**Background**

A maker of small robots and machine tools needs a 400 W AC servo motor with built-in position feedback. It drives one axis through a coupling, gearbox or belt pulley on the plain shaft end. The amplifier sits in a separate cabinet and already exists, as do its cable plugs. We expect to build 40,000 a year.

**Goals**

- 1.3 N m continuous and 3.8 N m peak; 3000 rpm rated, 4500 rpm maximum.
- These ratings hold at 40 °C, on an aluminium plate of 250 × 250 × 12 mm.
- Rotor inertia no more than 0.5 kg cm², for quick reversals.
- Feedback of 17 bits within one turn. Turns need not be counted.
- Shaft tip carries 245 N across and 98 N along, either way. Bearings last 20,000 hours at 3000 rpm under both.
- IP65 with the plugs on. Gearbox oil splashes the mounting side.

**Constraints**

- Mounting: 60 mm square flange, pilot 50 h7 and 3 mm high, four M5 screws on a 70 mm circle, fitted from behind the flange.
- Shaft: 14 h6, plain, ending 30 mm from the flange face.
- No more than 135 mm behind the flange face, and 1.7 kg.
- Motors stand side by side at 66 mm pitch. Connectors all leave on one side, and reach no more than 45 mm from the shaft's axis without plugs.
- Supply: three phases, 200 V class, 2.7 A continuous and 8.1 A peak, from a 325 V link. Feedback gets 5 V and talks over a serial pair.
- Power plug: four 1 mm contacts in a row at 3.3 mm, one of them earth. Feedback plug: nine 0.8 mm contacts on a 3 × 2.4 mm grid.
- Factory cost: about 60 euros.

## Design

**What the ratings ask**

1.3 N m at 3000 rpm is 1.3 × 314 = 408 W. The hard load is the belt pull. With 245 N at the tip, 41.5 mm ahead of the front bearing's middle, and 74.5 mm between bearings, the rear one takes 245 × 41.5 / 74.5 = 136 N and the front one 381 N.

**A round core between four mounting screws**

The M5 heads lie behind the flange, so a flute runs along each corner, 19.5 mm from the centre lines. An 8.5 mm head then has about 1 mm of air. A 56 mm core leaves 2 mm of frame at the flats and 1.2 mm at the flutes.

A bare core clamped between end brackets would save the frame, but 114 sheets would then have to be made watertight. A die-cast pot needs draft: 1 degree over 63 mm is 1.1 mm, nearly the whole wall at the flutes. I choose an extruded frame of 6063-T6 between two die-cast A380 brackets. Four M3 × 80 tie screws run through the wings beside the flutes, and four cover screws use the opposite wings.

**Torque from twelve teeth and ten poles**

Twelve teeth with ten poles give 60 cogging steps a turn and a winding factor of 0.93; eight poles would give 24 and 0.87. At a gap radius of 16.8 mm and 39.9 mm of core, rated torque asks for 1.3 / (2π × 0.0168² × 0.0399) = 18 kPa of shear. I estimate 1.42 N m at 2.7 A and 4.1 N m at 8.1 A, still to be tested.

A 38 mm rotor, shortened for equal torque, would bring the inertia to about 0.53 kg cm². The rotor therefore stays at 33.2 mm in a 34 mm bore, a gap of 0.4 mm.

The field alternates at 75 × 5 = 375 Hz at top speed, so the stator sheets are 0.35 mm thick. The rotor sees a steadier field and takes 0.5 mm sheets.

**Winding through a 1.4 mm slot**

A winding needle would need a wider slot and an empty lane between coils. Instead the core is twelve segments on thin hinges: it opens for winding, then closes. Each tooth takes 46 turns of 0.5 mm wire. The 107 g of copper makes about 20 m and 1.8 ohm a phase, so the loss is 3 × 2.7² × 1.8 = 39 W cold. Moulded PPS caps and polyester liners insulate the teeth. Epoxy beds the ends and carries heat to the frame.

**Holding the core when the frame is hot**

The frame is shrunk on with 0.03 mm. That strains the wall by 0.03 / 56, a mean of 38 MPa. I estimate 135 MPa at the worst spot, against a yield of 170. The fit may thus reach 0.03 × 170 / 135 = 0.038 mm at most; tolerances and cold, which can tighten it, must still be worked out.

Aluminium outgrows steel by 11 × 10⁻⁶ per kelvin, and the grip is gone after 0.03 / (56 × 11 × 10⁻⁶) = 49 K. A 2.02 mm key pin in a notch behind one tooth then takes the torque: 3.8 / 0.028 = 136 N, or 42 MPa in shear. The resin helps it, but the pin's pressure on the 2 mm frame wall has yet to be calculated.

**Magnets that stay on**

Ten neodymium magnets are bonded to flats on a keyed core. At 4500 rpm each pulls outward with 0.00705 × 0.0149 × 471² = 23 N. A wound glass band, 0.15 mm thick, carries that at about 6 MPa. Brass rings at both ends take the balancing cuts.

**Shaft and bearings**

The front bearing locates the rotor and sees 98 N plus 44 N of preload when the shaft is pulled. A 6002 would last about 10,000 hours; a 6202 reaches 22,600 (equivalent load 479 N against a rating of 7.65 kN). A spring-steel plate clamps its outer ring. The rear 6000 slides against a wave washer, so heat can't jam the pair.

The C45 shaft is worst at the 14.5 mm grinding relief under the front bearing: 32 × 9550 / (π × 14.5³) = 32 MPa in bending. It is turned and ground; the hardening it needs under the seal isn't in the model yet.

**17 bits behind a warm motor**

A magnetic sensor is cheaper and shorter, but an error of 0.3 degrees is 109 of the 131,072 steps. I use a glass disc with 512 lines, each divided by 256.

The disc's bore has 0.1 mm of play. Left 0.05 mm off centre, a track of 14.5 mm radius would err by 0.05 / 14.5 = 3.4 mrad, or 72 steps. The disc is therefore centred on the turning shaft and then bonded. A PPS carrier holds the lamp under the track, and two dowels in the rear bracket place the sensor's board.

**Keeping oil and water out**

A 15 × 37 × 7 nitrile lip seal sits inside the pilot; its lip runs at 3.5 m/s at top speed. O-rings on three spigots are squeezed by a fifth, and a moulded gasket lies under each socket.

**Current in, signals out**

Three cranked pins, moulded into the power socket, reach through a slot in the frame onto a ring board that joins the coils in star. No loose phase lead can touch the rotor. The earth pin is a separate stud screwed into the frame. Five thin leads run from the encoder socket to a keyed plug, with a loop so that the cover can be held aside.

**What 40,000 a year and 60 euros decide**

The volume pays for progressive dies, casting dies and moulds. The cost aim rules out brackets milled from bar and steel liners for the bearings, which sit directly in the castings. Mainly fits, joint faces and holes are machined; the faces carry 0.6 mm of stock. The encoder cover and both sockets are moulded in PBT.

**Assembly and service**

1. Wind and close the core, solder on the ring board, and shrink on the frame.
2. Fit the power socket, solder its tails from the open rear, and pot.
3. Build and balance the rotor, and screw its front bearing into the front bracket.
4. Lower the stator over it in a jig, add the rear bracket, and tighten the tie screws.
5. Fit carrier, hub, disc and board, and store the zero angle.
6. Close the cover and press in the oil seal.

The encoder can be reached through four screws. The power socket is potted in and can't be replaced.

**Check against the brief**

- Torque, continuous and peak: to be tested on the plate at 40 °C. The estimates exceed the targets by 9 and 8 percent.
- Speed: to be tested. I estimate 145 V of back-EMF at 4500 rpm, within the 200 V class; the winding's voltage drop under load must be added.
- Inertia: estimated at 0.42 kg cm², to be tested.
- Feedback: 17 bits by layout; accuracy to be tested. The model's board still lacks its sensor and circuits, which must be chosen.
- Shaft loads: met. Even a notch factor of 4 gives 4 × 32 = 128 MPa, against about 250 for C45 in rotating bending; 98 N along adds under 1 MPa.
- Bearing life: met for fatigue, 22,600 hours against 20,000. Grease and seal life are to be tested.
- IP65 and oil: to be tested, with plugs on.
- Flange, shaft and plug patterns: met as drawn, with pilot 50 × 3, holes on 70, shaft 14, and contacts at 3.3 and on 3 × 2.4 mm.
- Supply: to be tested with the amplifier.
- Length: met, 119 of 135 mm. Width: met, 60.2 mm over the labels at 66 mm pitch.
- Connectors: met. Both leave at the top, and the higher one reaches 40.2 of 45 mm with its cap.
- Mass: about 1.5 kg, within 1.7; to be weighed.
- Cost: not costed; quotes must show the 60 euros before tooling is ordered. The castings, extrusion, mouldings and unlined bearing seats serve it.

Weak spots that stay open: the winding has no thermal sensor, so the amplifier must guard it. The buyer hasn't confirmed that it can; otherwise a sensor must be added. The encoder board may reach 85 to 101 °C and needs parts made for 125 °C. Its plug and header miss this: the JST GH type is made for 85 °C. A keyed five-way pair for 125 °C that fits under the cover has still to be chosen, and the model doesn't have it.

Without power the shaft turns freely, and a raised arm or spindle head could drop on someone. Any axis that gravity can move must have a brake that closes when power fails before the motor is released for it. That brake belongs on the driven side of the axis, where it also holds if a belt tears or a coupling slips. The buyer has still to agree to fit it. The power plug has no contacts for one inside the motor: its four carry the phases and earth. The label, blank so far, and the manual must say that the motor has no brake and must not hold such an axis alone.

design.py (build123d, millimetres) builds the pieces and their assembly, and ends with product, the parts list, where each made piece names the folder of its shop programs. Its other words: bodies: what moves as one, the first standing still; joins: how the copies of a body hold; joints: a tree, each at 0 in the pose drawn; flexible: thin and springy; cables: drawn only; order: each copy with the way it comes from, and how far; show: about six seconds of the product at work; stands: false if it is held, hung or bolted down; mounted: what a wall, door or bench holds; part_of: the larger machine; carries: the load of its use; yearly: how many are made in a year; spec: the ratings, loads, sizes and flows of such a product; drives: what moves each axis; tools: tool points with their payload. Part 1 of 2:

FILE: design.py
"""Round pieces are built about z, which runs from the flange face to the rear; y is up, and x is to the left for one who faces the shaft.
The two sockets are built upright, as they stand on the motor."""

import math

from build123d import *


# Outside
SIDE = 60
WING = 19.5  # half the width of a flat; the corner flutes take the rest
FLUTE_R = 4
EDGE_R = 0.8
FLANGE_T = 7
FLANGE_R = 4
PILOT_D, PILOT_H = 50, 3  # standard 60 mm servo flange: pilot 50 h7
MOUNT_PCD, MOUNT_D = 70, 5.8  # standard 60 mm servo flange: four M5 screws
FRONT_L, FRAME_L, REAR_L, COVER_L = 16.5, 63, 15.5, 24
REAR_Z = FRONT_L + FRAME_L
COVER_Z = REAR_Z + REAR_L
LABEL_L, LABEL_H, LABEL_T, LABEL_R = 29, 25, 0.1, 1
LABEL_Z, LABEL_DROP = 31.5, 1.5

# Fits, drafts and stock
LEAD = 0.5  # lead-in chamfer
BREAK = 0.3
SPIGOT_L, SPIGOT_PLAY = 3.2, 0.02
GLAND = (1, 0.8, 1.4, 0.8)  # O-ring on a spigot, squeezed by a fifth: its cord, and the groove's place, width and depth
COVER_GLAND, COVER_PLAY, COVER_SPIGOT_L = (1.5, 1, 1.9, 1.2), 0.2, 3.6  # a thicker cord and more play under the moulded cover
COVER_LEAD, COVER_LEAD_ANGLE = 1.4, 20  # the cover's mouth rides up the greased O-ring
GASKET_W, GASKET_H, GASKET_GROOVE, GASKET_DEPTH, GASKET_LAND = 0.8, 1.3, 1.25, 1, 0.85  # rings under the sockets
DRAFT, CORE_DRAFT = 1, 2.2
STOCK = 0.6  # on the machined faces of the castings
TAP_DRILL = {2: 1.6, 2.5: 2.05, 3: 2.5}
PITCH = {2: 0.4, 2.5: 0.45, 3: 0.5}
TAP_ROOM = 2  # a blind hole is drilled so much deeper than its thread

# Screws: tie screws and cover screws stand in two opposed pinwheels
SCREW_X, SCREW_Y = 16, 26.5
SCREW_D, SCREW_HOLE = 3, 3.4
TIE_L, TIE_THREAD, TIE_THREADED, TIE_WASHER = 80, 8, 12, (6.2, 0.8)
NOTCH_L, NOTCH_R = 5, 3.5  # the tie screws' heads lie in notches of the rear bracket
COVER_SCREW_L, COVER_THREAD = 10, 7.5
DOWEL_D, DOWEL_L, DOWEL_HOLE, DOWEL_DEPTH = 2, 6, 2.2, 4
DOWEL_AT = (SCREW_X, -SCREW_Y)
KEY_PIN_L, KEY_PIN_WAY = 4, 2.05  # short dowels key the core in the frame and the encoder hub on the shaft; the width of their grooves
KEY_PIN_D = 2.02  # oversize: the key pins stand in open H7 holes in aluminium, where only their grip holds them

# Seal and bearings
SEAL_D, SEAL_OD, SEAL_W, SEAL_Z, SEAL_LEAD = 15, 37, 7, -2.4, 0.8  # lip seal of DIN 3760 form A
FRONT_BEARING = (15, 21.4, 35, 11)  # 6202: bore, inner ring, outside, width
REAR_BEARING = (10, 15.1, 26, 8)  # 6000, sealed on both sides
FRONT_BEARING_Z, REAR_BEARING_Z = 6, 82
SHOULDER_Z = FRONT_BEARING_Z + FRONT_BEARING[3]
HUB_FACE_Z = SHOULDER_Z - 0.15  # the outer ring, up to 0.12 narrow, stands proud, so the springy retainer always clamps it
WEB_D, REAR_WEB_D = 30, 12.3  # the encoder hub runs in the rear web as a gap seal
WAVE_OD, WAVE_ID, WAVE_T, WAVE_H = 25.6, 21.4, 0.35, 1.4  # 2.2 high when free
CLIP_T, CLIP_GROOVE_D, CLIP_GROOVE_W = 1, 14.3, 1.1  # DIN 471
RETAINER_D, RETAINER_T, RETAINER_PCD = 50.5, 1, 43
RETAINER_SCREW_L, RETAINER_THREAD = 6, 6

# Insides of the brackets
FRONT_RECESS_D, FRONT_POCKET, FRONT_FLOOR_Z = 51.6, (20, 25.3), 3
REAR_BORE_D, REAR_RECESS_D, REAR_POCKET, REAR_FLOOR_Z = 53, 49.4, (15.8, 24.3), 13
REAR_HUB_Z = 2
RIB_W, CAST_R, POCKET_R, POCKET_FLOOR_R = 5.4, 0.6, 1.9, 0.9

# Stator: 12 teeth
TEETH = 12
STATOR_D, STATOR_BORE, STATOR_GRIP = 56, 34, 0.03  # a light shrink fit, which the thin flutes bear; key pin and resin hold the core when the frame is hot
STATOR_SHEET, STATOR_SHEETS = 0.35, 114
STACK_Z, STACK_L = 26.2, STATOR_SHEETS * STATOR_SHEET
STACK_END = STACK_Z + STACK_L
TOOTH_W, SLOT_FLOOR, SLOT_R = 4.6, 24.3, 0.3
SHOE_W, SHOE_Y, SHOE_ROOT = 7.4, 17.4, 18.1
HINGE_R, HINGE_D, TONGUE = 27.25, 0.6, 0.5
SLIT_W = 0.02  # the joints are lanced and have no width
STATOR_LOCK, STATOR_LOCK_R = (1, 0.2), 25.1  # half-sheared interlocks: diameter and height, and their circle
LOCK_GRIP = 0.02  # an interlock's peg is so much larger than its pit
BACK_NOTCH_Y = 26.35  # floor of a notch behind each tooth, where the yoke carries least flux
PEG_T, PEG_H, PEG_PLAY = 0.8, 1.5, 0.1  # the end caps' pegs sit in those notches
CORE_KEY_Z, CORE_KEY_Y = 62.6, 27.3  # the key pin's place, and its tip in the top notch

# Winding: 46 turns of 0.5 wire (0.566 over the enamel) on each tooth, in nested layers of 10, 9, 10, 9 and 8
WIRE_D, COIL_BUILD = 0.5, 2.8
LINER_T, LINER_LAP, LINER_SHOE, FLAP_Y, FLAP_PLAY = 0.19, 2, 2.1, 17.6, 0.03
COIL_Y = (18.35, SLOT_FLOOR - LINER_T)
COIL_GAP = 0.26  # to the slot's middle; the liner's flap lies in it
SADDLE_R = 0.5
SADDLE_H = LINER_LAP + SADDLE_R
CHEEK_H, INNER_CHEEK, OUTER_CHEEK = 5.7, (6.4, 17.15), (11.6, 27.2)  # width of each cheek, and radius of its round face
CHEEK_GATE = (25.4, 1, 1.2)  # place, width and depth on the outer cheek's end: its stub lies between two caps, away from bore, wire and frame
TERMINAL_D, TERMINAL_L, TERMINAL_Z, TERMINAL_R, TERMINAL_ANGLE = 0.6, 6, 1.5, 25.2, -5.5
SHELF_X, SHELF_H, WRAP_H = 1.2, 4.2, 1.1  # the wire is wrapped round the terminal pin above this shelf
CROSSOVER_R, CROSSOVER_L = 23.6, 3.4
BOARD_PILOT = (2.4, 8.3)  # width and height of the tongues that lead the ring board onto the pins
RING_OD, RING_ID, BOARD_T, TERMINAL_HOLE = 52.8, 36.5, 1.2, 0.9
RING_Z = STACK_END + CHEEK_H
RELIEF_BORE, RELIEF_END = 55, 74  # the frame's bore round the terminals
POTTING_SKIN = 0.4  # resin over the front cheeks, and air before each bracket's spigot

# Shaft and rotor: 10 poles
OUTPUT_D, OUTPUT_L, TIP_CHAMFER = 14, 30, 0.7  # plain 14 h6 shaft end, for a clamping coupling
SEAL_LEAD_Z = (-3.4, -2.4)
CENTRE_D, CENTRE_PILOT, CENTRE_DEPTH = 4, 1.6, 4  # centre hole of DIN 332 form A
COLLAR_D, CORE_SEAT_D, NECK_D, STUB_D = 20, 17, 13, 8
BEARING_GRIP, RING_GRIP, CORE_GRIP, SLIP = 0.005, 0.04, 0.02, 0.02  # bearing seats are k5; the core is keyed and grips less than the balance rings
RELIEF_W, RELIEF_DEPTH = 1, 0.25
KEY_W, KEY_DEPTH, KEY_PLAY = 3, 1.4, 0.1
POLES, ROTOR_SHEET, ROTOR_SHEETS, ROTOR_FLAT = 10, 0.5, 81, 13.3
ROTOR_LOCK, ROTOR_LOCK_R = (1.5, 0.25), 11  # half-sheared interlocks
MAGNET_W, MAGNET_R, CROWN_R, POLE_RIB_H = 7.9, 16.45, 14, 0.7
MAGNET_L = 40  # one sheet shorter than the rotor's pack
BAND_T = 0.15
BALANCE_D, BALANCE_T = 31, 3
COLLAR_Z = STACK_Z - BALANCE_T
ROTOR_END = STACK_Z + ROTOR_SHEETS * ROTOR_SHEET
NECK_Z = ROTOR_END + BALANCE_T + 1
STUB_Z = REAR_BEARING_Z + REAR_BEARING[3] + LEAD

# Encoder, measured from the rear bracket's back
COVER_BORE, CARRIER_SEAT_D = 51.4, 46.4
CARRIER_D, CARRIER_WALL, CARRIER_H, CARRIER_HOLE = 46.2, 1.8, 11, 12.8
CARRIER_SCREW_R, CARRIER_SCREW_D, CARRIER_SCREW_L, CARRIER_SCREW_HOLE, CARRIER_THREAD = 16, 2.5, 6, 2.9, 5.5
CARRIER_SCREW_ANGLES = (90, 270)
POST_R, POST_D, POST_HOLE, POST_ANGLES = 19.8, 5, 1.85, (0, 120, 240)
GUIDE_L, GUIDE_DEPTH, GUIDE_HOLE, GUIDE_SLOT = 18, 5, 2.05, 2.6  # two dowels in the bracket place the sensor's board, by a hole and a slot
TRACK_R = 14.5
LAMP_D, LAMP_RIM_D, LAMP_RIM_T, LAMP_CAN_H, LAMP_H = 4.7, 5.4, 0.6, 4.4, 5.7  # TO-46 can with a collimating lens
LAMP_Z, LAMP_WIRE, LAMP_PITCH, LAMP_LEAD_R = 2, 0.45, 2.54, 19.2
DISC_D, DISC_T, DISC_Z = 33, 1, 8.4  # its tracks face the sensor and run 0.7 clear of it
HUB_D, HUB_FLANGE_D, HUB_FLANGE_T, HUB_END_T = 12, 18, 1.5, 2
HUB_Z = STUB_Z + 0.4 - COVER_Z  # its end stands in the bearing's chamber, and throws oil off there
HUB_RELIEF_D, HUB_RELIEF_DEPTH = 5, 0.2  # the hub bears on the rim of the shaft's end only
HUB_KEY_Z, HUB_KEY_IN = 5, 1
HUB_SCREW_L, HUB_THREAD = 8, 7
SHAFT_END = COVER_Z + DISC_Z
BOARD_D, BOARD_CENTRE_HOLE, BOARD_SCREW_HOLE = 46, 8, 2.6
HEADER_Y, HEADER_SIZE, HEADER_PITCH, PLUG_SIZE = 11, (9.5, 4, 4.2), 1.25, (7.5, 5.7, 2.6)

# Encoder cover
DRUM_D, COVER_WALL, DRUM_R = 55.5, 2, 1.5
EAR_T, EAR_W, EAR_L, EAR_R = 3.5, 7, 13, 1.2
TOWER_X, TOWER_Y, TOWER_Z, TOWER_FOOT = (-4.3, 20.8), 29.6, (2, 23.4), 14
LUG_X, LUG_H, LUG_L = (16.8, 22), 4, 5.5
TOWER_POCKET_X, TOWER_POCKET_Y, TOWER_POCKET_L, TOWER_POCKET_R = (11.5, 19.2), (22, 28.4), 3, 2.8
PORT_DEPTH, PILOT_DEPTH = 12, 4.6
COVER_RIB_X, COVER_RIB_Y, COVER_RIB_Z = (-3.4, 1.8), 24, 3.8  # a rib inside keeps the inner screw holes blind
PORT = (16, 9, 3)  # the opening under the socket: length, width, corner radius

# Encoder socket and cap
SIGNAL_X, SIGNAL_Z = 9, 12.7  # its middle, on the cover
SIGNAL_FLANGE = (26.6, 21.4, 2.4)
SIGNAL_PLINTH = (22.4, 18, 0.4)
SIGNAL_SHROUD = (17, 12.6, 4.4)
SIGNAL_FLOOR, SIGNAL_SPIGOT = 2, 1.2
SIGNAL_SCREW_AT, SIGNAL_INSERT_AT = (9.2, 7.3), (10.3, 8)
SIGNAL_PITCH = (3, 2.4)
SIGNAL_PIN = (0.8, 1.3, 3.3, 5.2)  # wire, collar, length below and above the collar's top
SIGNAL_PIN_Z, COLLAR_T = 0.6, 0.4  # the pins are moulded in, and a collar anchors each
CAP_WALL, CAP_H, CAP_GRIP, CAP_CORNER_R, CAP_R, CAP_TUCK = 2.15, 5.4, 0.4, 3, 2.3, 1.2
PIP_D, PIP_H = 11, 2.4

# Power socket
POWER_X, POWER_Z = -5.7, 69.6  # its middle
POWER_BASE = (27.5, 19.4, 3.6)
POWER_SHROUD = (14.6, 7.2, 5)
SHROUD_WALL, MOAT_W, MOAT_DEPTH = 1, 0.9, 0.4
POWER_SCREW_AT = (10.3, 6.2)
POWER_PITCH = 3.3
POWER_PIN_D, POWER_PIN_TOP, PIN_POINT = 1, 7.8, 0.25
CRANK_Z, CRANK_R, TAIL_L, SOLDER_GAP = 1.8, 1.5, 8.2, 0.05  # the phase pins are cranked inside the base, and their tails lie on the ring board
CRANK = RING_Z + BOARD_T + SOLDER_GAP + POWER_PIN_D / 2 - POWER_Z
EARTH_D, EARTH_L, EARTH_HEX = 2.5, 4, (3.5, 1.2)  # the earth pin is a stud, screwed into the frame
EARTH_RELIEF, EARTH_POCKET, EARTH_HOLE = (1.9, 0.9), (4.3, 1.4), 1.3
WINDOW, PLUG_TONGUE = (10.6, 4.2, 2), (2, 0.2)  # the tails' way into the frame; length and play of the socket's tongue in it
POWER_SEAL_LAND, ROOM_H = 2.7, 2.2
SMALL_D, SMALL_HOLE, SMALL_HEAD = 2, 2.3, (4, 1.6)
POWER_SCREW_L, POWER_SCREW_SEAT = 4, 1.9
INSERT_D, INSERT_L = 3, 3

UP = (Align.CENTER, Align.CENTER, Align.MIN)
DOWN = (Align.CENTER, Align.CENTER, Align.MAX)
QUARTERS = (0, 90, 180, 270)


def turn(x, y, angle):
    a = math.radians(angle)
    return x * math.cos(a) - y * math.sin(a), x * math.sin(a) + y * math.cos(a)


def clock(radius, angle):
    """A point at that angle from the top."""
    return turn(0, radius, angle)


def lean(height):
    """How far a drafted wall of that height leans in."""
    return height * math.tan(math.radians(DRAFT))


def diagonal(at, hand=1):
    return [(at[0], hand * at[1]), (-at[0], -hand * at[1])]


def facing_down(z):
    return Plane((0, 0, z), x_dir=(1, 0, 0), z_dir=(0, 0, -1))


TIE_POINTS = [turn(SCREW_X, SCREW_Y, a) for a in QUARTERS]
COVER_POINTS = [turn(-SCREW_X, SCREW_Y, a) for a in QUARTERS]
MOUNT_POINTS = [clock(MOUNT_PCD / 2, a + 45) for a in QUARTERS]
RETAINER_POINTS = [clock(RETAINER_PCD / 2, a) for a in QUARTERS]
CARRIER_POINTS = [clock(CARRIER_SCREW_R, a) for a in CARRIER_SCREW_ANGLES]
GUIDE_POINTS = [clock(POST_R, a) for a in CARRIER_SCREW_ANGLES]
POST_POINTS = [clock(POST_R, a) for a in POST_ANGLES]
LAMP_LEADS = [(side * LAMP_PITCH / 2, -LAMP_LEAD_R) for side in (-1, 1)]
TOOTH_ANGLES = [360 / TEETH * k for k in range(TEETH)]
HALF_PITCH = 180 / TEETH
TERMINAL_AT = clock(TERMINAL_R, TERMINAL_ANGLE)
*PHASE_PINS, EARTH_PIN = [(k - 1.5) * POWER_PITCH for k in range(4)]  # W, V, U and earth
SIGNAL_PINS = [(i * SIGNAL_PITCH[0], j * SIGNAL_PITCH[1]) for j in (-1, 0, 1) for i in (-1, 0, 1)]
POWER_SCREWS = [(POWER_X - x, POWER_Z + y - FRONT_L) for x, y in diagonal(POWER_SCREW_AT, -1)]  # x and z on the frame


# ---------------------------------------------------------------- sketches that several pieces share


def section(corners):
    """Half section for a revolve about z, from (diameter, z) corners; a third number rounds the corner."""
    with BuildSketch(Plane.XZ) as half:
        with BuildLine():
            Polyline(*[(d / 2, z) for d, z, *_ in corners], close=True)
        make_face()
        for d, z, radius in [corner for corner in corners if len(corner) == 3]:
            fillet(half.vertices().sort_by_distance((d / 2, z, 0))[0], radius)
    return half.sketch


def fluted(z=0):
    """The motor's outline: a square with a flute at each corner."""
    with BuildSketch(Plane.XY.offset(z)) as outline:
        Rectangle(SIDE, SIDE)
        with GridLocations(SIDE, SIDE, 2, 2):
            RectangleRounded(SIDE - 2 * WING, SIDE - 2 * WING, FLUTE_R, mode=Mode.SUBTRACT)
        fillet([v for v in outline.vertices() if max(abs(v.X), abs(v.Y)) > SIDE / 2 - 0.01], EDGE_R)
    return outline.sketch


def band(size, land, width):
    """A ring of that width, which keeps a land round a rounded opening."""
    with BuildSketch() as ring:
        for grow, mode in ((land + width, Mode.ADD), (land, Mode.SUBTRACT)):
            RectangleRounded(size[0] + 2 * grow, size[1] + 2 * grow, size[2] + grow, mode=mode)
    return ring.sketch


def power_band(land, width):
    """The same round the phase pins' tails and the earth pin."""
    with BuildSketch() as pins:
        Polygon((EARTH_PIN, 0), (PHASE_PINS[-1], CRANK), (PHASE_PINS[0], CRANK), align=None)
    outer, inner = [offset(pins.sketch, grow, mode=Mode.PRIVATE) for grow in (land + width, land)]
    with BuildSketch() as ring:
        add(outer)
        add(inner, mode=Mode.SUBTRACT)
    return ring.sketch


def tapped(d, thread):
    """Section of a blind tapped hole from z = 0 down, with its countersink and the drill's point."""
    core, depth = TAP_DRILL[d], thread + TAP_ROOM
    return section([(0, 0), (d + BREAK, 0), (d, -BREAK / 2), (d, -thread), (core, -thread), (core, -depth), (0, -depth - 0.3 * core)])


def drilled(d, depth):
    return section([(0, 0), (d + BREAK, 0), (d, -BREAK / 2), (d, -depth), (0, -depth - 0.3 * d)])


def tool(half):
    return revolve(half, Axis.Z, mode=Mode.PRIVATE)


def spigot(d, root, way, gland=GLAND, play=SPIGOT_PLAY, length=SPIGOT_L):
    """Corners of a spigot from its root to its end, with the O-ring groove."""
    _, start, width, depth = gland
    outer, inner = d - play, d - 2 * depth
    steps = [(outer, 0), (outer, start), (inner, start), (inner, start + width), (outer, start + width), (outer, length - BREAK), (outer - 2 * BREAK, length)]
    return [(diameter, root + way * z) for diameter, z in steps]


def pockets(radii, depth):
    """Four cored pockets between a hub and the outer wall, drawn from z = 0 up."""
    with BuildPart() as cores:
        with BuildSketch() as plan:
            Circle(radii[1])
            Circle(radii[0], mode=Mode.SUBTRACT)
            for angle in (0, 90):
                Rectangle(SIDE, RIB_W, rotation=angle, mode=Mode.SUBTRACT)
            fillet(plan.vertices(), POCKET_R)
        extrude(amount=depth, taper=CORE_DRAFT)
        fillet(cores.edges().group_by(Axis.Z)[-1], POCKET_FLOOR_R)
    return cores.part


# ---------------------------------------------------------------- housing

FRONT_END = FRONT_L + SPIGOT_L
PILOT_PROFILE = [(PILOT_D - 2 * BREAK, -PILOT_H), (PILOT_D, BREAK - PILOT_H), (PILOT_D, 0)]
SEAL_BORE_PROFILE = [(SEAL_OD + 2 * SEAL_LEAD, -PILOT_H), (SEAL_OD, SEAL_LEAD - PILOT_H), (SEAL_OD, SEAL_Z + SEAL_W), (WEB_D, SEAL_Z + SEAL_W), (WEB_D, FRONT_BEARING_Z)]
FRONT_BORE_PROFILE = [(FRONT_RECESS_D, FRONT_END), (FRONT_RECESS_D, HUB_FACE_Z), (FRONT_BEARING[2] + 2 * LEAD, HUB_FACE_Z), (FRONT_BEARING[2], HUB_FACE_Z - LEAD), (FRONT_BEARING[2], FRONT_BEARING_Z), (WEB_D, FRONT_BEARING_Z)]
FRONT_SPIGOT = spigot(STATOR_D, FRONT_L, 1)
CLEAR = 2 * SIDE  # a diameter beyond all corners


def flute_cores():
    """The steel that forms the four flutes behind the flange."""
    width = SIDE - 2 * (WING - lean(FLANGE_T + STOCK))
    with BuildPart() as cores:
        with BuildSketch(Plane.XY.offset(FLANGE_T)):
            with GridLocations(SIDE, SIDE, 2, 2):
                RectangleRounded(width, width, FLUTE_R)
        extrude(amount=FRONT_L, taper=-DRAFT)
        fillet(cores.edges().group_by(Axis.Z)[0], CAST_R)
    return cores.part


def front_casting():
    """The front bracket as it leaves the die. The pilot's face stays as cast."""
    s, web = 2 * STOCK, (SEAL_Z + SEAL_W + FRONT_BEARING_Z) / 2
    with BuildPart() as casting:
        with BuildSketch(Plane.XY.offset(-STOCK)):
            RectangleRounded(SIDE, SIDE, FLANGE_R)
        extrude(amount=FRONT_L + s, taper=DRAFT)
        add(flute_cores(), mode=Mode.SUBTRACT)
        rims = ShapeList(edge for side in casting.faces() if side.bounding_box().min.Z < 0 for edge in side.edges())
        fillet(rims.filter_by_position(Axis.Z, FLANGE_T - BREAK, FRONT_L).filter_by(lambda edge: edge.bounding_box().min.Z > 0), EDGE_R)
        revolve(section([(0, -PILOT_H), (PILOT_D + s - 0.3, -PILOT_H), (PILOT_D + s, -STOCK, CAST_R), (STATOR_D, -STOCK), (STATOR_D + s, FRONT_L), (STATOR_D + s - 0.3, FRONT_END + STOCK), (0, FRONT_END + STOCK)]), Axis.Z)
        core = [(SEAL_OD - 0.7, -PILOT_H), (SEAL_OD - 1.5, SEAL_Z + SEAL_W - STOCK, CAST_R), (WEB_D - 0.9, SEAL_Z + SEAL_W - STOCK), (WEB_D - s, web), (WEB_D - 0.9, FRONT_BEARING_Z + STOCK)]
        core += [(FRONT_BEARING[2] - 1.7, FRONT_BEARING_Z + STOCK, CAST_R), (FRONT_BEARING[2] - 0.6, HUB_FACE_Z + STOCK), (FRONT_RECESS_D - 0.9, HUB_FACE_Z + STOCK, CAST_R), (FRONT_RECESS_D - 0.6, FRONT_END + STOCK)]
        revolve(section([(0, -PILOT_H), *core, (0, FRONT_END + STOCK)]), Axis.Z, mode=Mode.SUBTRACT)
        with Locations(facing_down(HUB_FACE_Z + s)):
            add(pockets(FRONT_POCKET, HUB_FACE_Z + s - FRONT_FLOOR_Z), mode=Mode.SUBTRACT)
        with Locations(*[(x, y, -STOCK) for x, y in MOUNT_POINTS]):
            Cone(MOUNT_D / 2 - 0.7, MOUNT_D / 2 - 0.25, FLANGE_T + STOCK, align=UP, mode=Mode.SUBTRACT)
    return casting.part


def make_front_bracket():
    with BuildPart() as bracket:
        add(front_casting())
        revolve(section([*PILOT_PROFILE, (CLEAR, 0), (CLEAR, -PILOT_H)]), Axis.Z, mode=Mode.SUBTRACT)
        revolve(section([*FRONT_SPIGOT, (0, FRONT_END), (0, FRONT_END + 1), (CLEAR, FRONT_END + 1), (CLEAR, FRONT_L)]), Axis.Z, mode=Mode.SUBTRACT)
        revolve(section([(0, -PILOT_H), *SEAL_BORE_PROFILE[:-1], *FRONT_BORE_PROFILE[::-1], (0, FRONT_END)]), Axis.Z, mode=Mode.SUBTRACT)
        with Locations(*MOUNT_POINTS):
            Hole(MOUNT_D / 2)
        with Locations(*[(x, y, FRONT_L) for x, y in TIE_POINTS]):
            add(tool(tapped(SCREW_D, TIE_THREAD)), mode=Mode.SUBTRACT)
        with Locations(*[(x, y, HUB_FACE_Z) for x, y in RETAINER_POINTS]):
            add(tool(tapped(SCREW_D, RETAINER_THREAD)), mode=Mode.SUBTRACT)
        with Locations((*DOWEL_AT, FRONT_L)):
            add(tool(drilled(DOWEL_D, DOWEL_DEPTH)), mode=Mode.SUBTRACT)
    return bracket.part


STACK_STOP, RELIEF_STOP = STACK_END - FRONT_L, RELIEF_END - FRONT_L
FRAME_BORE_PROFILE = [
    (STATOR_D + 2 * LEAD, 0), (STATOR_D, LEAD), (STATOR_D, STACK_STOP), (RELIEF_BORE, STACK_STOP), (RELIEF_BORE, RELIEF_STOP),
    (REAR_BORE_D, RELIEF_STOP + (RELIEF_BORE - REAR_BORE_D) / 2), (REAR_BORE_D, FRAME_L - LEAD), (REAR_BORE_D + 2 * LEAD, FRAME_L),
]
WINDOW_AT = (POWER_X - PHASE_PINS[1], POWER_Z + CRANK - FRONT_L)
EARTH_AT, CORE_KEY_AT = (POWER_X - EARTH_PIN, POWER_Z - FRONT_L), (0, CORE_KEY_Z - FRONT_L)
WINDOW_DEPTH, WINDOW_CHAMFER = 7, 0.4
POWER_THREAD, POWER_HOLE_DEPTH = 2.7, 3.3  # flat-bottomed, so as to stay blind in the frame's wall


def make_frame():
    top = Plane((0, SIDE / 2, 0), x_dir=(1, 0, 0), z_dir=(0, 1, 0))
    with BuildPart() as frame:
        extrude(fluted(), amount=FRAME_L)
        revolve(section([(0, 0), *FRAME_BORE_PROFILE, (0, FRAME_L)]), Axis.Z, mode=Mode.SUBTRACT)
        with Locations(*TIE_POINTS):
            Hole(SCREW_HOLE / 2)
        with Locations(Location((*DOWEL_AT, FRAME_L)), Location((*DOWEL_AT, 0), (180, 0, 0))):
            add(tool(drilled(DOWEL_HOLE, DOWEL_DEPTH)), mode=Mode.SUBTRACT)
        with BuildSketch(top):
            with Locations((WINDOW_AT[0], -WINDOW_AT[1])):
                RectangleRounded(*WINDOW)
        extrude(amount=-WINDOW_DEPTH, mode=Mode.SUBTRACT)
        chamfer(frame.faces().sort_by(Axis.Y)[-1].inner_wires()[0].edges(), WINDOW_CHAMFER)
        with Locations(*[top * Pos(x, -z) for x, z in POWER_SCREWS]):
            CounterBoreHole(TAP_DRILL[SMALL_D] / 2, SMALL_D / 2, POWER_THREAD, POWER_HOLE_DEPTH)
        for (x, z), d in ((EARTH_AT, EARTH_D), (CORE_KEY_AT, DOWEL_D)):
            with Locations(top * Pos(x, -z)):
                add(tool(drilled(d, WINDOW_DEPTH)), mode=Mode.SUBTRACT)
    return frame.part


REAR_END = REAR_L + COVER_SPIGOT_L
SPRING_SEAT = REAR_BEARING_Z - REAR_Z + REAR_BEARING[3] + WAVE_H
REAR_SEAT_D = REAR_BEARING[2] + 0.01  # H7: the outer ring slides
REAR_SPIGOT = spigot(REAR_BORE_D, 0, -1)
COVER_SPIGOT = spigot(COVER_BORE, REAR_L, 1, COVER_GLAND, COVER_PLAY, COVER_SPIGOT_L)
REAR_BORE_PROFILE = [(REAR_RECESS_D, -SPIGOT_L), (REAR_RECESS_D, REAR_HUB_Z), (REAR_SEAT_D + 2 * LEAD, REAR_HUB_Z), (REAR_SEAT_D, REAR_HUB_Z + LEAD), (REAR_SEAT_D, SPRING_SEAT), (REAR_WEB_D, SPRING_SEAT), (REAR_WEB_D, REAR_L)]
CARRIER_SEAT_PROFILE = [(CARRIER_SEAT_D + 2 * BREAK, REAR_END), (CARRIER_SEAT_D, REAR_END - BREAK), (CARRIER_SEAT_D, REAR_L), (REAR_WEB_D, REAR_L)]
TIE_SEAT = REAR_L - NOTCH_L


def rear_casting():
    s, web = 2 * STOCK, (SPRING_SEAT + REAR_L) / 2
    with BuildPart() as casting:
        extrude(fluted(-STOCK), amount=REAR_L + s, taper=DRAFT)
        with BuildSketch(Plane.XY.offset(TIE_SEAT)):
            with Locations(*[Rot(0, 0, a) * Pos(SCREW_X - NOTCH_R, SCREW_Y - NOTCH_R) for a in QUARTERS]):
                RectangleRounded(WING, WING, NOTCH_R, align=Align.MIN)
        extrude(amount=NOTCH_L + s, taper=-2 * DRAFT, mode=Mode.SUBTRACT)
        spigots = [(REAR_BORE_D + s - 0.3, -SPIGOT_L - STOCK), (REAR_BORE_D + s, -STOCK, CAST_R), (STATOR_D, -STOCK), (COVER_BORE, 0), (COVER_BORE, REAR_L)]
        spigots += [(DRUM_D - 1.5, REAR_L + STOCK), (COVER_BORE + s, REAR_L + STOCK, CAST_R), (COVER_BORE + s - 0.3, REAR_END + STOCK)]
        revolve(section([(0, -SPIGOT_L - STOCK), *spigots, (0, REAR_END + STOCK)]), Axis.Z)
        core = [(REAR_RECESS_D - 0.5, -SPIGOT_L - STOCK), (REAR_RECESS_D - 0.8, REAR_HUB_Z - STOCK, CAST_R), (REAR_SEAT_D - 0.6, REAR_HUB_Z - STOCK), (REAR_SEAT_D - 1.7, SPRING_SEAT - STOCK, CAST_R), (REAR_WEB_D - 0.8, SPRING_SEAT - STOCK)]
        core += [(REAR_WEB_D - s, web), (REAR_WEB_D - 0.8, REAR_L + STOCK), (CARRIER_SEAT_D - s, REAR_L + STOCK, CAST_R), (CARRIER_SEAT_D - 0.7, REAR_END + STOCK)]
        revolve(section([(0, -SPIGOT_L - STOCK), *core, (0, REAR_END + STOCK)]), Axis.Z, mode=Mode.SUBTRACT)
        with Locations((0, 0, REAR_HUB_Z - s)):
            add(pockets(REAR_POCKET, REAR_FLOOR_Z - REAR_HUB_Z + s), mode=Mode.SUBTRACT)
    return casting.part


def make_rear_bracket():
    with BuildPart() as bracket:
        add(rear_casting())
        revolve(section([*REAR_SPIGOT, (0, -SPIGOT_L), (0, -SPIGOT_L - 1), (CLEAR, -SPIGOT_L - 1), (CLEAR, 0)]), Axis.Z, mode=Mode.SUBTRACT)
        revolve(section([*COVER_SPIGOT, (0, REAR_END), (0, REAR_END + 1), (CLEAR, REAR_END + 1), (CLEAR, REAR_L)]), Axis.Z, mode=Mode.SUBTRACT)
        revolve(section([(0, -SPIGOT_L), *REAR_BORE_PROFILE[:-1], *CARRIER_SEAT_PROFILE[::-1], (0, REAR_END)]), Axis.Z, mode=Mode.SUBTRACT)
        with Locations(*TIE_POINTS):
            Hole(SCREW_HOLE / 2)
        with Locations(*[(x, y, REAR_L) for x, y in COVER_POINTS]):
            add(tool(tapped(SCREW_D, COVER_THREAD)), mode=Mode.SUBTRACT)
        with Locations(*[(x, y, REAR_L) for x, y in CARRIER_POINTS]):
            add(tool(tapped(CARRIER_SCREW_D, CARRIER_THREAD)), mode=Mode.SUBTRACT)
        with Locations(*[(x, y, REAR_L) for x, y in GUIDE_POINTS]):
            add(tool(drilled(DOWEL_D, GUIDE_DEPTH + LEAD)), mode=Mode.SUBTRACT)
        with Locations(Location((*DOWEL_AT, 0), (180, 0, 0))):
            add(tool(drilled(DOWEL_D, DOWEL_DEPTH)), mode=Mode.SUBTRACT)
    return bracket.part


def make_bearing_retainer():
    with BuildPart() as plate:
        with BuildSketch():
            Circle(RETAINER_D / 2)
            Circle(WEB_D / 2, mode=Mode.SUBTRACT)
            with Locations(*RETAINER_POINTS):
                Circle(SCREW_HOLE / 2, mode=Mode.SUBTRACT)
        extrude(amount=RETAINER_T)
    return plate.part


def make_label():
    with BuildPart() as label:
        with BuildSketch():
            RectangleRounded(LABEL_L, LABEL_H, LABEL_R)
        extrude(amount=LABEL_T)
    return label.part


# ---------------------------------------------------------------- stator

JOINT_R = SLOT_FLOOR / math.cos(math.radians(HALF_PITCH))  # where two segments meet at the slot's floor
SLOT_CORNERS = [(SHOE_W / 2, STATOR_BORE / 2 - 1.5), (SHOE_W / 2, SHOE_Y), (TOOTH_W / 2, SHOE_ROOT), (TOOTH_W / 2, SLOT_FLOOR)]
SLOT_HALF = [turn(x, y, HALF_PITCH) for x, y in SLOT_CORNERS]
SLOT_OUTLINE = [*SLOT_HALF, (0, JOINT_R), *[(-x, y) for x, y in SLOT_HALF[::-1]]]  # about the joint's centre line
JOINT_LINE = [(0, JOINT_R - 0.2), (0, JOINT_R + 0.3), (TONGUE, JOINT_R + 0.85), (0, JOINT_R + 1.4), (0, HINGE_R)]  # with tongue and groove
JOINT_ANGLES = [a + HALF_PITCH for a in TOOTH_ANGLES]
SEAM_ANGLE = JOINT_ANGLES[TEETH // 2]


STATOR_LOCKS = [clock(STATOR_LOCK_R, a) for a in TOOTH_ANGLES]


def lamination(outline, thickness, locks, lock, last):
    """The die stacks the sheets: each one's pegs are pressed into the pits of the next. The last of a pack is pierced instead."""
    d, height = lock
    with BuildPart() as sheet:
        extrude(outline, amount=thickness)
        with Locations(*locks):
            Cylinder((d - LOCK_GRIP) / 2, thickness if last else height, align=UP, mode=Mode.SUBTRACT)
        if not last:
            with Locations(*[(x, y, thickness) for x, y in locks]):
                Cylinder(d / 2, height, align=UP)
    return sheet.part


def stator_outline():
    """Twelve T-shaped segments that hang on thin bridges: the pack opens at its seam for winding, and the frame holds it shut."""
    with BuildSketch() as slot:
        Polygon(*SLOT_OUTLINE[::-1], align=None)
        fillet([v for v in slot.vertices() if abs(v.X) > 3], SLOT_R)
    with BuildSketch() as outline:
        Circle((STATOR_D + STATOR_GRIP) / 2)
        Circle(STATOR_BORE / 2, mode=Mode.SUBTRACT)
        with Locations(*[Rot(0, 0, a) for a in JOINT_ANGLES]):
            add(slot.sketch, mode=Mode.SUBTRACT)
            Polygon(*[(x + SLIT_W / 2, y) for x, y in JOINT_LINE], *[(x - SLIT_W / 2, y) for x, y in JOINT_LINE[::-1]], align=None, mode=Mode.SUBTRACT)
            with Locations((0, HINGE_R)):
                Circle(HINGE_D / 2, mode=Mode.SUBTRACT)
        with Locations(Rot(0, 0, SEAM_ANGLE) * Pos(0, STATOR_D / 2)):
            Rectangle(SLIT_W, STATOR_D - 2 * HINGE_R, mode=Mode.SUBTRACT)
        with Locations(*[Rot(0, 0, a) * Pos(0, BACK_NOTCH_Y) for a in TOOTH_ANGLES]):
            RectangleRounded(KEY_PIN_WAY, TOOTH_W, SLOT_R, align=(Align.CENTER, Align.MIN), mode=Mode.SUBTRACT)
    return outline.sketch


def make_stator_lamination():
    return lamination(stator_outline(), STATOR_SHEET, STATOR_LOCKS, STATOR_LOCK, last=False)


def make_stator_end_sheet():
    return lamination(stator_outline(), STATOR_SHEET, STATOR_LOCKS, STATOR_LOCK, last=True)


SHOE_SLOPE = math.atan2(SHOE_ROOT - SHOE_Y, (SHOE_W - TOOTH_W) / 2)
SLOT_TAN = math.tan(math.radians(HALF_PITCH))  # the slot's middle lies at x = y * SLOT_TAN


def make_slot_liner():
    """Polyester film round one side of a coil, lapping both end caps. Its flap is folded down after winding, and parts the phases."""
    flap = [(y * SLOT_TAN - FLAP_PLAY, y) for y in (FLAP_Y, SLOT_FLOOR)]
    shoe = (TOOTH_W / 2 + LINER_SHOE * math.cos(SHOE_SLOPE), SHOE_ROOT - LINER_SHOE * math.sin(SHOE_SLOPE))
    with BuildPart() as liner:
        with BuildSketch():
            with BuildLine():
                FilletPolyline(*flap, (TOOTH_W / 2, SLOT_FLOOR), (TOOTH_W / 2, SHOE_ROOT), shoe, radius=SLOT_R)
                offset(amount=LINER_T, side=Side.RIGHT)
            make_face()
        extrude(amount=STACK_L / 2 + LINER_LAP, both=True)
    return liner.part


def inner_cheek(width):
    """Plan of the cheek on the tooth's shoe."""
    with BuildSketch() as plan:
        back = [(x, SHOE_ROOT - max(abs(x) - TOOTH_W / 2, 0) * math.tan(SHOE_SLOPE)) for x in (SHOE_W / 2, TOOTH_W / 2, -TOOTH_W / 2, -SHOE_W / 2)]
        Polygon((0, 0), *back, align=None)
        Rectangle(width, STATOR_D, mode=Mode.INTERSECT)
        Circle(INNER_CHEEK[1], mode=Mode.SUBTRACT)
    return plan.sketch


def outer_cheek(left, right):
    """Plan of the cheek on the yoke."""
    with BuildSketch() as plan:
        with Locations((left, SLOT_FLOOR)):
            Rectangle(right - left, TOOTH_W, align=Align.MIN)
        Circle(OUTER_CHEEK[1], mode=Mode.INTERSECT)
    return plan.sketch


def end_cap(right, right_h):
    """A saddle for the wire between two cheeks. It has the tooth's own outline, so that the liners lap it; right of x = right its outer cheek is right_h high."""
    half = OUTER_CHEEK[0] / 2
    with BuildPart() as cap:
        with Locations((0, (SHOE_ROOT + SLOT_FLOOR) / 2)):
            Box(TOOTH_W, SLOT_FLOOR - SHOE_ROOT + SADDLE_R, SADDLE_H, align=UP)
        fillet(cap.edges().filter_by(Axis.Y).group_by(Axis.Z)[-1], SADDLE_R)
        extrude(inner_cheek(INNER_CHEEK[0]), amount=CHEEK_H, taper=0.6 * DRAFT)
        extrude(outer_cheek(-half, half), amount=CHEEK_H, taper=0.6 * DRAFT)
        if right < half:
            with BuildSketch(Plane.XY.offset(right_h)):
                with Locations((right, SLOT_FLOOR)):
                    Rectangle(2 * half, 2 * half, align=(Align.MIN, Align.CENTER))
            extrude(amount=CHEEK_H, taper=-DRAFT, mode=Mode.SUBTRACT)
        with BuildSketch():
            with Locations((0, BACK_NOTCH_Y + PEG_PLAY / 2)):
                RectangleRounded(KEY_PIN_WAY - PEG_PLAY, PEG_T - PEG_PLAY / 2, SLOT_R, align=(Align.CENTER, Align.MIN))
        extrude(amount=-PEG_H)
    return cap.part


def make_tooth_insulator():
    return end_cap(OUTER_CHEEK[0] / 2, CHEEK_H)


def make_terminal_insulator():
    """The rear end cap: a terminal pin is moulded into its shelf, and a tongue on its inner cheek centres the ring board."""
    with BuildPart() as cap:
        add(end_cap(SHELF_X, SHELF_H))
        extrude(inner_cheek(BOARD_PILOT[0]), amount=BOARD_PILOT[1], taper=0.5 * DRAFT)
        chamfer(cap.edges().group_by(Axis.Z)[-1].sort_by(Axis.Y)[-1], LEAD)
        with Locations((*TERMINAL_AT, TERMINAL_Z)):
            add(make_terminal_pin(), mode=Mode.SUBTRACT)
    return cap.part


def make_terminal_pin():
    with BuildPart() as pin:
        revolve(section([(0, 0), (TERMINAL_D, 0), (TERMINAL_D, TERMINAL_L - BREAK), (TERMINAL_D / 3, TERMINAL_L), (0, TERMINAL_L)]), Axis.Z)
    return pin.part


def tooth_coil():
    """The winding of one tooth, with its end wrapped round the terminal pin. Its middle is at z = 0."""
    width, length = TOOTH_W + 2 * LINER_T, STACK_L + 2 * SADDLE_H
    full = (width / 2 + COIL_BUILD + COIL_GAP) / SLOT_TAN  # from here outward the slot has room for all layers
    wrap_z = STACK_L / 2 + SHELF_H
    with BuildPart() as coil:
        for y in (COIL_Y[0], full, COIL_Y[1]):
            build = min(y * SLOT_TAN - COIL_GAP - width / 2, COIL_BUILD)
            with BuildSketch(Plane.XZ.offset(-y)):
                RectangleRounded(width + 2 * build, length + 2 * build, SADDLE_R + build)
        loft(ruled=True)
        with BuildSketch(Plane.XZ):
            RectangleRounded(width, length, SADDLE_R)
        extrude(amount=-STATOR_D, mode=Mode.SUBTRACT)
        with Locations((*TERMINAL_AT, wrap_z)):
            Cylinder(TERMINAL_D / 2 + WIRE_D, WRAP_H, align=UP)
        with BuildSketch(Plane.XZ.offset(-TERMINAL_AT[1])):
            with Locations((TERMINAL_AT[0], wrap_z + WRAP_H / 2)):
                Circle(WIRE_D / 2)
        extrude(amount=TERMINAL_AT[1] - COIL_Y[1] + WIRE_D)
        with Locations((*TERMINAL_AT, wrap_z)):
            Cylinder(TERMINAL_D / 2, WRAP_H, align=UP, mode=Mode.SUBTRACT)
    return coil.part


def make_coil():
    """Two neighbouring teeth are wound from one wire, in opposite senses."""
    single = tooth_coil()
    with BuildPart() as pair:
        with Locations(*[Rot(0, 0, a) for a in TOOTH_ANGLES[:2]]):
            add(single)
        with Locations(Rot(0, 0, HALF_PITCH) * Pos(0, CROSSOVER_R, STACK_L / 2 + SADDLE_H + WIRE_D) * Rot(0, 90, 0)):
            Cylinder(WIRE_D / 2, CROSSOVER_L)
    return pair.part


PAIR_ANGLES = TOOTH_ANGLES[1::2]
TERMINAL_POINTS = [turn(*TERMINAL_AT, a) for a in TOOTH_ANGLES]


def make_ring_board():
    with BuildPart() as board:
        with BuildSketch():
            Circle(RING_OD / 2)
            Circle(RING_ID / 2, mode=Mode.SUBTRACT)
            with Locations(*TERMINAL_POINTS):
                Circle(TERMINAL_HOLE / 2, mode=Mode.SUBTRACT)
        extrude(amount=BOARD_T)
    return board.part


def wound_end(cap, hand):
    """What the resin flows round at one end of the core, whose face is at z = 0."""
    middle, coil, liner = Pos(0, 0, -STACK_L / 2), make_coil(), make_slot_liner()
    return [
        [Rot(0, 0, a) * cap for a in TOOTH_ANGLES],
        [middle * hand * Rot(0, 0, a) * coil for a in PAIR_ANGLES],
        [middle * Rot(0, 0, a) * side * liner for a in TOOTH_ANGLES for side in (Pos(), FLIP)],
    ]


def make_front_potting():
    with BuildPart() as resin:
        Cylinder(STATOR_D / 2, CHEEK_H + POTTING_SKIN, align=UP)
        Hole(STATOR_BORE / 2)
        for bedded in wound_end(make_tooth_insulator(), FLIP):
            add(bedded, mode=Mode.SUBTRACT)
    return resin.part


def make_rear_potting():
    """It covers the ring board with all its joints, and fills the window round the phase pins."""
    top = REAR_Z - SPIGOT_L - POTTING_SKIN - STACK_END
    bore = [(d, z - STACK_STOP) for d, z in FRAME_BORE_PROFILE[3:6]]
    socket = Pos(0, 0, -STACK_END) * MOTOR.inverse() * POWER
    with BuildPart() as resin:
        revolve(section([(STATOR_BORE, 0), *bore, (REAR_BORE_D, top), (STATOR_BORE, top)]), Axis.Z)
        with BuildSketch(Plane(socket * Pos(PHASE_PINS[1], CRANK, -PLUG_TONGUE[0]))):
            RectangleRounded(*WINDOW)
        extrude(amount=PLUG_TONGUE[0] - WINDOW_DEPTH)
        for bedded in wound_end(make_terminal_insulator(), Pos()):
            add(bedded, mode=Mode.SUBTRACT)
        with Locations((0, 0, CHEEK_H)):
            add(make_ring_board(), mode=Mode.SUBTRACT)
        with Locations(*[(x, y, TERMINAL_Z) for x, y in TERMINAL_POINTS]):
            add(make_terminal_pin(), mode=Mode.SUBTRACT)
        add([socket * contact for contact in power_pins()], mode=Mode.SUBTRACT)
        add(resin.solids().sort_by(SortBy.VOLUME)[-1], mode=Mode.REPLACE)  # the crevices inside the winding are left out
    return resin.part


# ---------------------------------------------------------------- rotor

CLIP_Z = FRONT_BEARING_Z - CLIP_GROOVE_W
FRONT_SEAT_D, ROTOR_SEAT_D, REAR_JOURNAL_D = FRONT_BEARING[0] + BEARING_GRIP, CORE_SEAT_D + RING_GRIP, REAR_BEARING[0] + BEARING_GRIP
LAND_D, CORE_BORE = SEAL_D - SLIP, ROTOR_SEAT_D - CORE_GRIP  # the front bearing passes over the seal's land without touching it
SHAFT_PROFILE = [
    (OUTPUT_D - 2 * TIP_CHAMFER, -OUTPUT_L), (OUTPUT_D, TIP_CHAMFER - OUTPUT_L), (OUTPUT_D, SEAL_LEAD_Z[0]),
    (LAND_D, SEAL_LEAD_Z[1]), (LAND_D, FRONT_BEARING_Z), (FRONT_SEAT_D, FRONT_BEARING_Z), (FRONT_SEAT_D, SHOULDER_Z),
    (COLLAR_D - 2 * BREAK, SHOULDER_Z), (COLLAR_D, SHOULDER_Z + BREAK), (COLLAR_D, COLLAR_Z - BREAK), (COLLAR_D - 2 * BREAK, COLLAR_Z),
    (ROTOR_SEAT_D, COLLAR_Z), (ROTOR_SEAT_D, NECK_Z - LEAD), (ROTOR_SEAT_D - 2 * LEAD, NECK_Z),
    (NECK_D, NECK_Z), (NECK_D, REAR_BEARING_Z - BREAK), (NECK_D - 2 * BREAK, REAR_BEARING_Z),
    (REAR_JOURNAL_D, REAR_BEARING_Z), (REAR_JOURNAL_D, STUB_Z - LEAD), (REAR_JOURNAL_D - 2 * LEAD, STUB_Z),
    (STUB_D - SLIP, STUB_Z), (STUB_D - SLIP, SHAFT_END - BREAK), (STUB_D - SLIP - 2 * BREAK, SHAFT_END),
]
SHAFT_GROOVES = [  # floor diameter, from z, width: the circlip's, and reliefs for the grinding wheel
    (CLIP_GROOVE_D, CLIP_Z, CLIP_GROOVE_W),
    (FRONT_BEARING[0] - 2 * RELIEF_DEPTH, SHOULDER_Z - RELIEF_W, RELIEF_W),
    (CORE_SEAT_D - 2 * RELIEF_DEPTH, COLLAR_Z, RELIEF_W),
    (REAR_BEARING[0] - 2 * RELIEF_DEPTH, REAR_BEARING_Z, RELIEF_W),
    (STUB_D - 2 * RELIEF_DEPTH, STUB_Z, RELIEF_W),
]
HUB_WAY_Z, HUB_WAY_Y = COVER_Z + HUB_KEY_Z - LEAD, STUB_D / 2 - HUB_KEY_IN - 0.2  # the hub's keyway: the centre of its end, and its floor


def centre_hole(pilot, z, way):
    """Section of a 60 degree centre's cone."""
    end = z + way * (CENTRE_D - pilot) / 2 / math.tan(math.radians(30))
    return section([(0, z), (CENTRE_D, z), (pilot, end), (0, end)])


def make_shaft():
    with BuildPart() as shaft:
        revolve(section([(0, -OUTPUT_L), *SHAFT_PROFILE, (0, SHAFT_END)]), Axis.Z)
        for d, z, width in SHAFT_GROOVES:
            revolve(section([(d, z), (COLLAR_D, z), (COLLAR_D, z + width), (d, z + width)]), Axis.Z, mode=Mode.SUBTRACT)
        revolve(centre_hole(CENTRE_PILOT, -OUTPUT_L, 1), Axis.Z, mode=Mode.SUBTRACT)
        revolve(centre_hole(TAP_DRILL[SCREW_D], SHAFT_END, -1), Axis.Z, mode=Mode.SUBTRACT)
        with Locations(Location((0, 0, -OUTPUT_L), (180, 0, 0))):
            add(tool(drilled(CENTRE_PILOT, CENTRE_DEPTH)), mode=Mode.SUBTRACT)
        with Locations((0, 0, SHAFT_END)):
            add(tool(tapped(SCREW_D, HUB_THREAD)), mode=Mode.SUBTRACT)
        with BuildSketch(Plane.XZ.offset(KEY_DEPTH - CORE_SEAT_D / 2)):  # keyway for the laminations' tabs
            SlotCenterPoint((0, (STACK_Z + NECK_Z) / 2), (0, NECK_Z), KEY_W)
        extrude(amount=-KEY_W, mode=Mode.SUBTRACT)
        with BuildSketch(Plane.XZ.offset(-HUB_WAY_Y)):
            SlotCenterPoint((0, SHAFT_END), (0, HUB_WAY_Z), KEY_PIN_WAY)
        extrude(amount=-KEY_W, mode=Mode.SUBTRACT)
    return shaft.part


POLE_ANGLES = [360 / POLES * k for k in range(POLES)]
POLE_SEAT = MAGNET_W + 0.1
POLE_CORNERS = [(POLE_SEAT / 2, ROTOR_FLAT + POLE_RIB_H), (POLE_SEAT / 2, ROTOR_FLAT), (-POLE_SEAT / 2, ROTOR_FLAT), (-POLE_SEAT / 2, ROTOR_FLAT + POLE_RIB_H)]
ROTOR_OUTLINE = [turn(x, y, a) for a in POLE_ANGLES for x, y in POLE_CORNERS]
TAB_W, TAB_Y = KEY_W - KEY_PLAY, CORE_SEAT_D / 2 - KEY_DEPTH + 2 * KEY_PLAY
ROTOR_LOCKS = [clock(ROTOR_LOCK_R, a) for a in POLE_ANGLES[1::2]]


def rotor_outline():
    """Ten flats for the magnets, with ribs between them, and a tab for the shaft's keyway."""
    with BuildSketch() as outline:
        Polygon(*ROTOR_OUTLINE, align=None)
        Circle(CORE_BORE / 2, mode=Mode.SUBTRACT)
        with Locations((0, TAB_Y)):
            Rectangle(TAB_W, KEY_W, align=(Align.CENTER, Align.MIN))
    return outline.sketch


def make_rotor_lamination():
    return lamination(rotor_outline(), ROTOR_SHEET, ROTOR_LOCKS, ROTOR_LOCK, last=False)


def make_rotor_end_sheet():
    return lamination(rotor_outline(), ROTOR_SHEET, ROTOR_LOCKS, ROTOR_LOCK, last=True)

def make_magnet():
    """Loaf-shaped, for a smooth field; its flat back is at y = 0."""
    with BuildPart() as magnet:
        with BuildSketch():
            Rectangle(MAGNET_W, MAGNET_R, align=(Align.CENTER, Align.MIN))
            with Locations((0, MAGNET_R - ROTOR_FLAT - CROWN_R)):
                Circle(CROWN_R, mode=Mode.INTERSECT)
        extrude(amount=MAGNET_L)
    return magnet.part


def ring(outer, inner, length):
    with BuildPart() as part:
        Cylinder(outer / 2, length, align=UP)
        Hole(inner / 2)
    return part.part


def make_magnet_band():
    return ring(2 * (MAGNET_R + BAND_T), 2 * MAGNET_R, MAGNET_L)


def make_balance_ring():
    return ring(BALANCE_D, CORE_SEAT_D, BALANCE_T)


# ---------------------------------------------------------------- encoder

HUB_L = DISC_Z - HUB_Z + HUB_END_T
HUB_SEAT = DISC_Z - HUB_Z
DISC_BORE = HUB_D + 0.1  # the disc's track is centred on the turning shaft, then it is bonded
HUB_PROFILE = [
    (HUB_D - 2 * BREAK, 0), (HUB_D, BREAK), (HUB_D, HUB_SEAT - HUB_FLANGE_T), (HUB_FLANGE_D, HUB_SEAT - HUB_FLANGE_T),
    (HUB_FLANGE_D, HUB_SEAT), (HUB_D, HUB_SEAT), (HUB_D, HUB_L - BREAK), (HUB_D - 2 * BREAK, HUB_L),
]
HUB_BORE_PROFILE = [
    (STUB_D + 2 * BREAK, 0), (STUB_D, BREAK), (STUB_D, HUB_SEAT), (HUB_RELIEF_D, HUB_SEAT),
    (HUB_RELIEF_D, HUB_SEAT + HUB_RELIEF_DEPTH), (SCREW_HOLE, HUB_SEAT + HUB_RELIEF_DEPTH), (SCREW_HOLE, HUB_L),
]


def make_encoder_hub():
    with BuildPart() as hub:
        revolve(section([*HUB_PROFILE, *HUB_BORE_PROFILE[::-1]]), Axis.Z)
        with BuildSketch(Plane.XZ):
            with Locations((0, HUB_KEY_Z - HUB_Z)):
                Circle(DOWEL_D / 2)
        extrude(amount=-HUB_D, mode=Mode.SUBTRACT)
    return hub.part


def make_code_disc():
    return ring(DISC_D, DISC_BORE, DISC_T)


LAMP_PLAY, LAMP_TOWER_D, LAMP_TOWER_H, LEAD_WAY_W, LEAD_HOLE = 0.1, 7.8, 6.4, 3.8, 1
POST_HOLE_DEPTH = 7
GATE_SINK, GATE_FLAT_W = 0.6, 11  # a flat on the rim keeps the gate's stub clear of the bracket's seat


def make_optical_carrier():
    """A cup round the disc: the lamp stands in a tower under the track, and the board closes the top."""
    inside, flat = CARRIER_D / 2 - CARRIER_WALL, CARRIER_D / 2 - GATE_SINK
    taper = lean(CARRIER_H - COVER_SPIGOT_L)
    with BuildPart() as carrier:
        outer = [(CARRIER_D - 2 * BREAK, 0), (CARRIER_D, BREAK), (CARRIER_D, COVER_SPIGOT_L - BREAK), (CARRIER_D - 2 * taper, CARRIER_H)]
        revolve(section([(CARRIER_HOLE, 0), *outer, (2 * (inside + taper), CARRIER_H), (2 * inside, CARRIER_WALL, LEAD), (CARRIER_HOLE, CARRIER_WALL)]), Axis.Z)
        with BuildSketch(Plane.YZ):  # the wall steps in behind the gate's flat, and stays even
            Polygon((GATE_SINK - flat, CARRIER_WALL / 2), (CARRIER_WALL - flat, CARRIER_WALL / 2), (CARRIER_WALL - flat - taper, CARRIER_H), (GATE_SINK - flat, CARRIER_H), align=None)
        extrude(amount=GATE_FLAT_W / 2, both=True)
        with BuildSketch(Plane.YZ):
            Polygon((-CARRIER_D, 0), (-flat, 0), (-flat, BREAK), (taper - flat, CARRIER_H), (-CARRIER_D, CARRIER_H), align=None)
        extrude(amount=GATE_FLAT_W, both=True, mode=Mode.SUBTRACT)
        with BuildSketch(Plane.XY.offset(CARRIER_WALL / 2)):
            with Locations(*POST_POINTS):
                Circle(POST_D / 2 + taper)
        extrude(amount=CARRIER_H - CARRIER_WALL / 2, taper=DRAFT)
        with BuildSketch(Plane.XY.offset(CARRIER_WALL / 2)):
            with Locations((0, -TRACK_R)):
                Circle(LAMP_TOWER_D / 2)
        extrude(amount=LAMP_TOWER_H - CARRIER_WALL / 2, taper=DRAFT)
        with Locations((0, -(TRACK_R + LAMP_LEAD_R) / 2 - 1, CARRIER_WALL / 2)):  # roof over the lamp's leads
            Box(LEAD_WAY_W + 2, LAMP_LEAD_R - TRACK_R + 3, LAMP_Z + 1 - CARRIER_WALL / 2, align=UP)
        with BuildSketch():
            SlotCenterPoint((0, -(TRACK_R + LAMP_LEAD_R) / 2), (0, -TRACK_R), LEAD_WAY_W)
        extrude(amount=LAMP_Z - 0.4, mode=Mode.SUBTRACT)
        with Locations((0, -TRACK_R)):
            lamp_seat = section([(0, 0), (LAMP_RIM_D + 2 * LAMP_PLAY, 0), (LAMP_RIM_D + LAMP_PLAY, LAMP_Z + LAMP_RIM_T), (LAMP_D + 2 * LAMP_PLAY, LAMP_Z + LAMP_RIM_T), (LAMP_D + LAMP_PLAY / 2, LAMP_TOWER_H), (0, LAMP_TOWER_H)])
            add(tool(lamp_seat), mode=Mode.SUBTRACT)
        with Locations(*LAMP_LEADS):
            Cylinder(LEAD_HOLE / 2, LAMP_Z + 1, align=UP, mode=Mode.SUBTRACT)
        with Locations(*CARRIER_POINTS):
            Hole(CARRIER_SCREW_HOLE / 2)
        with Locations(*[(x, y, CARRIER_H) for x, y in POST_POINTS]):
            Cone(POST_HOLE / 2 - 0.08, POST_HOLE / 2, POST_HOLE_DEPTH, align=DOWN, mode=Mode.SUBTRACT)
        with Locations(*GUIDE_POINTS):
            Hole(DOWEL_HOLE / 2)
    return carrier.part


def make_encoder_lamp():
    """A point source behind a lens, with its leads formed to reach the board. The rim's underside is at z = 0."""
    reach, low, top = LAMP_LEAD_R - TRACK_R, -1, CARRIER_H + BOARD_T + 0.8 - LAMP_Z
    lens = LAMP_D / 2 - BREAK
    with BuildPart() as lamp:
        Cylinder(LAMP_RIM_D / 2, LAMP_RIM_T, align=UP)
        Cylinder(LAMP_D / 2, LAMP_CAN_H, align=UP)
        with Locations((0, 0, LAMP_H - lens)):
            Sphere(lens)
        for x, _ in LAMP_LEADS:
            with Locations((x, 0, low)):
                Box(LAMP_WIRE, LAMP_WIRE, 0.5 - low, align=UP)
            with Locations((x, -reach / 2, low)):
                Box(LAMP_WIRE, reach + LAMP_WIRE, LAMP_WIRE)
            with Locations((x, -reach, low)):
                Box(LAMP_WIRE, LAMP_WIRE, top - low, align=UP)
    return lamp.part


LAMP_PAD_HOLE = 0.9


def make_encoder_board():
    with BuildPart() as board:
        with BuildSketch():
            Circle(BOARD_D / 2)
            Circle(BOARD_CENTRE_HOLE / 2, mode=Mode.SUBTRACT)
            with Locations(*POST_POINTS):
                Circle(BOARD_SCREW_HOLE / 2, mode=Mode.SUBTRACT)
            with Locations(*LAMP_LEADS):
                Circle(LAMP_PAD_HOLE / 2, mode=Mode.SUBTRACT)
            with Locations(GUIDE_POINTS[0]):
                Circle(GUIDE_HOLE / 2, mode=Mode.SUBTRACT)
            with Locations(GUIDE_POINTS[1]):
                SlotOverall(GUIDE_SLOT, GUIDE_HOLE, mode=Mode.SUBTRACT)
        extrude(amount=BOARD_T)
    return board.part


PLUG_IN, PLUG_KEY = 3, 0.6


def make_board_header():
    """JST GH, five ways, side entry; its mouth looks to +y."""
    with BuildPart() as header:
        Box(*HEADER_SIZE, align=UP)
        with Locations((0, HEADER_SIZE[1] / 2 - PLUG_IN + PLUG_SIZE[1] / 2, HEADER_SIZE[2] / 2)):
            add(make_board_plug(), mode=Mode.SUBTRACT)
    return header.part


def make_board_plug():
    with BuildPart() as plug:
        Box(*PLUG_SIZE)
        with Locations((0, 0, PLUG_SIZE[2] / 2)):
            Box(3, PLUG_SIZE[1], PLUG_KEY)  # latch, which is also its key
    return plug.part


TOWER_TOP = Plane((SIGNAL_X, TOWER_Y, SIGNAL_Z), x_dir=(-1, 0, 0), z_dir=(0, 1, 0))
SIGNAL_SCREW_L, SIGNAL_PILOT = 6, 1.7
COVER_MOUTH = COVER_BORE + 2 * COVER_LEAD * math.tan(math.radians(COVER_LEAD_ANGLE))
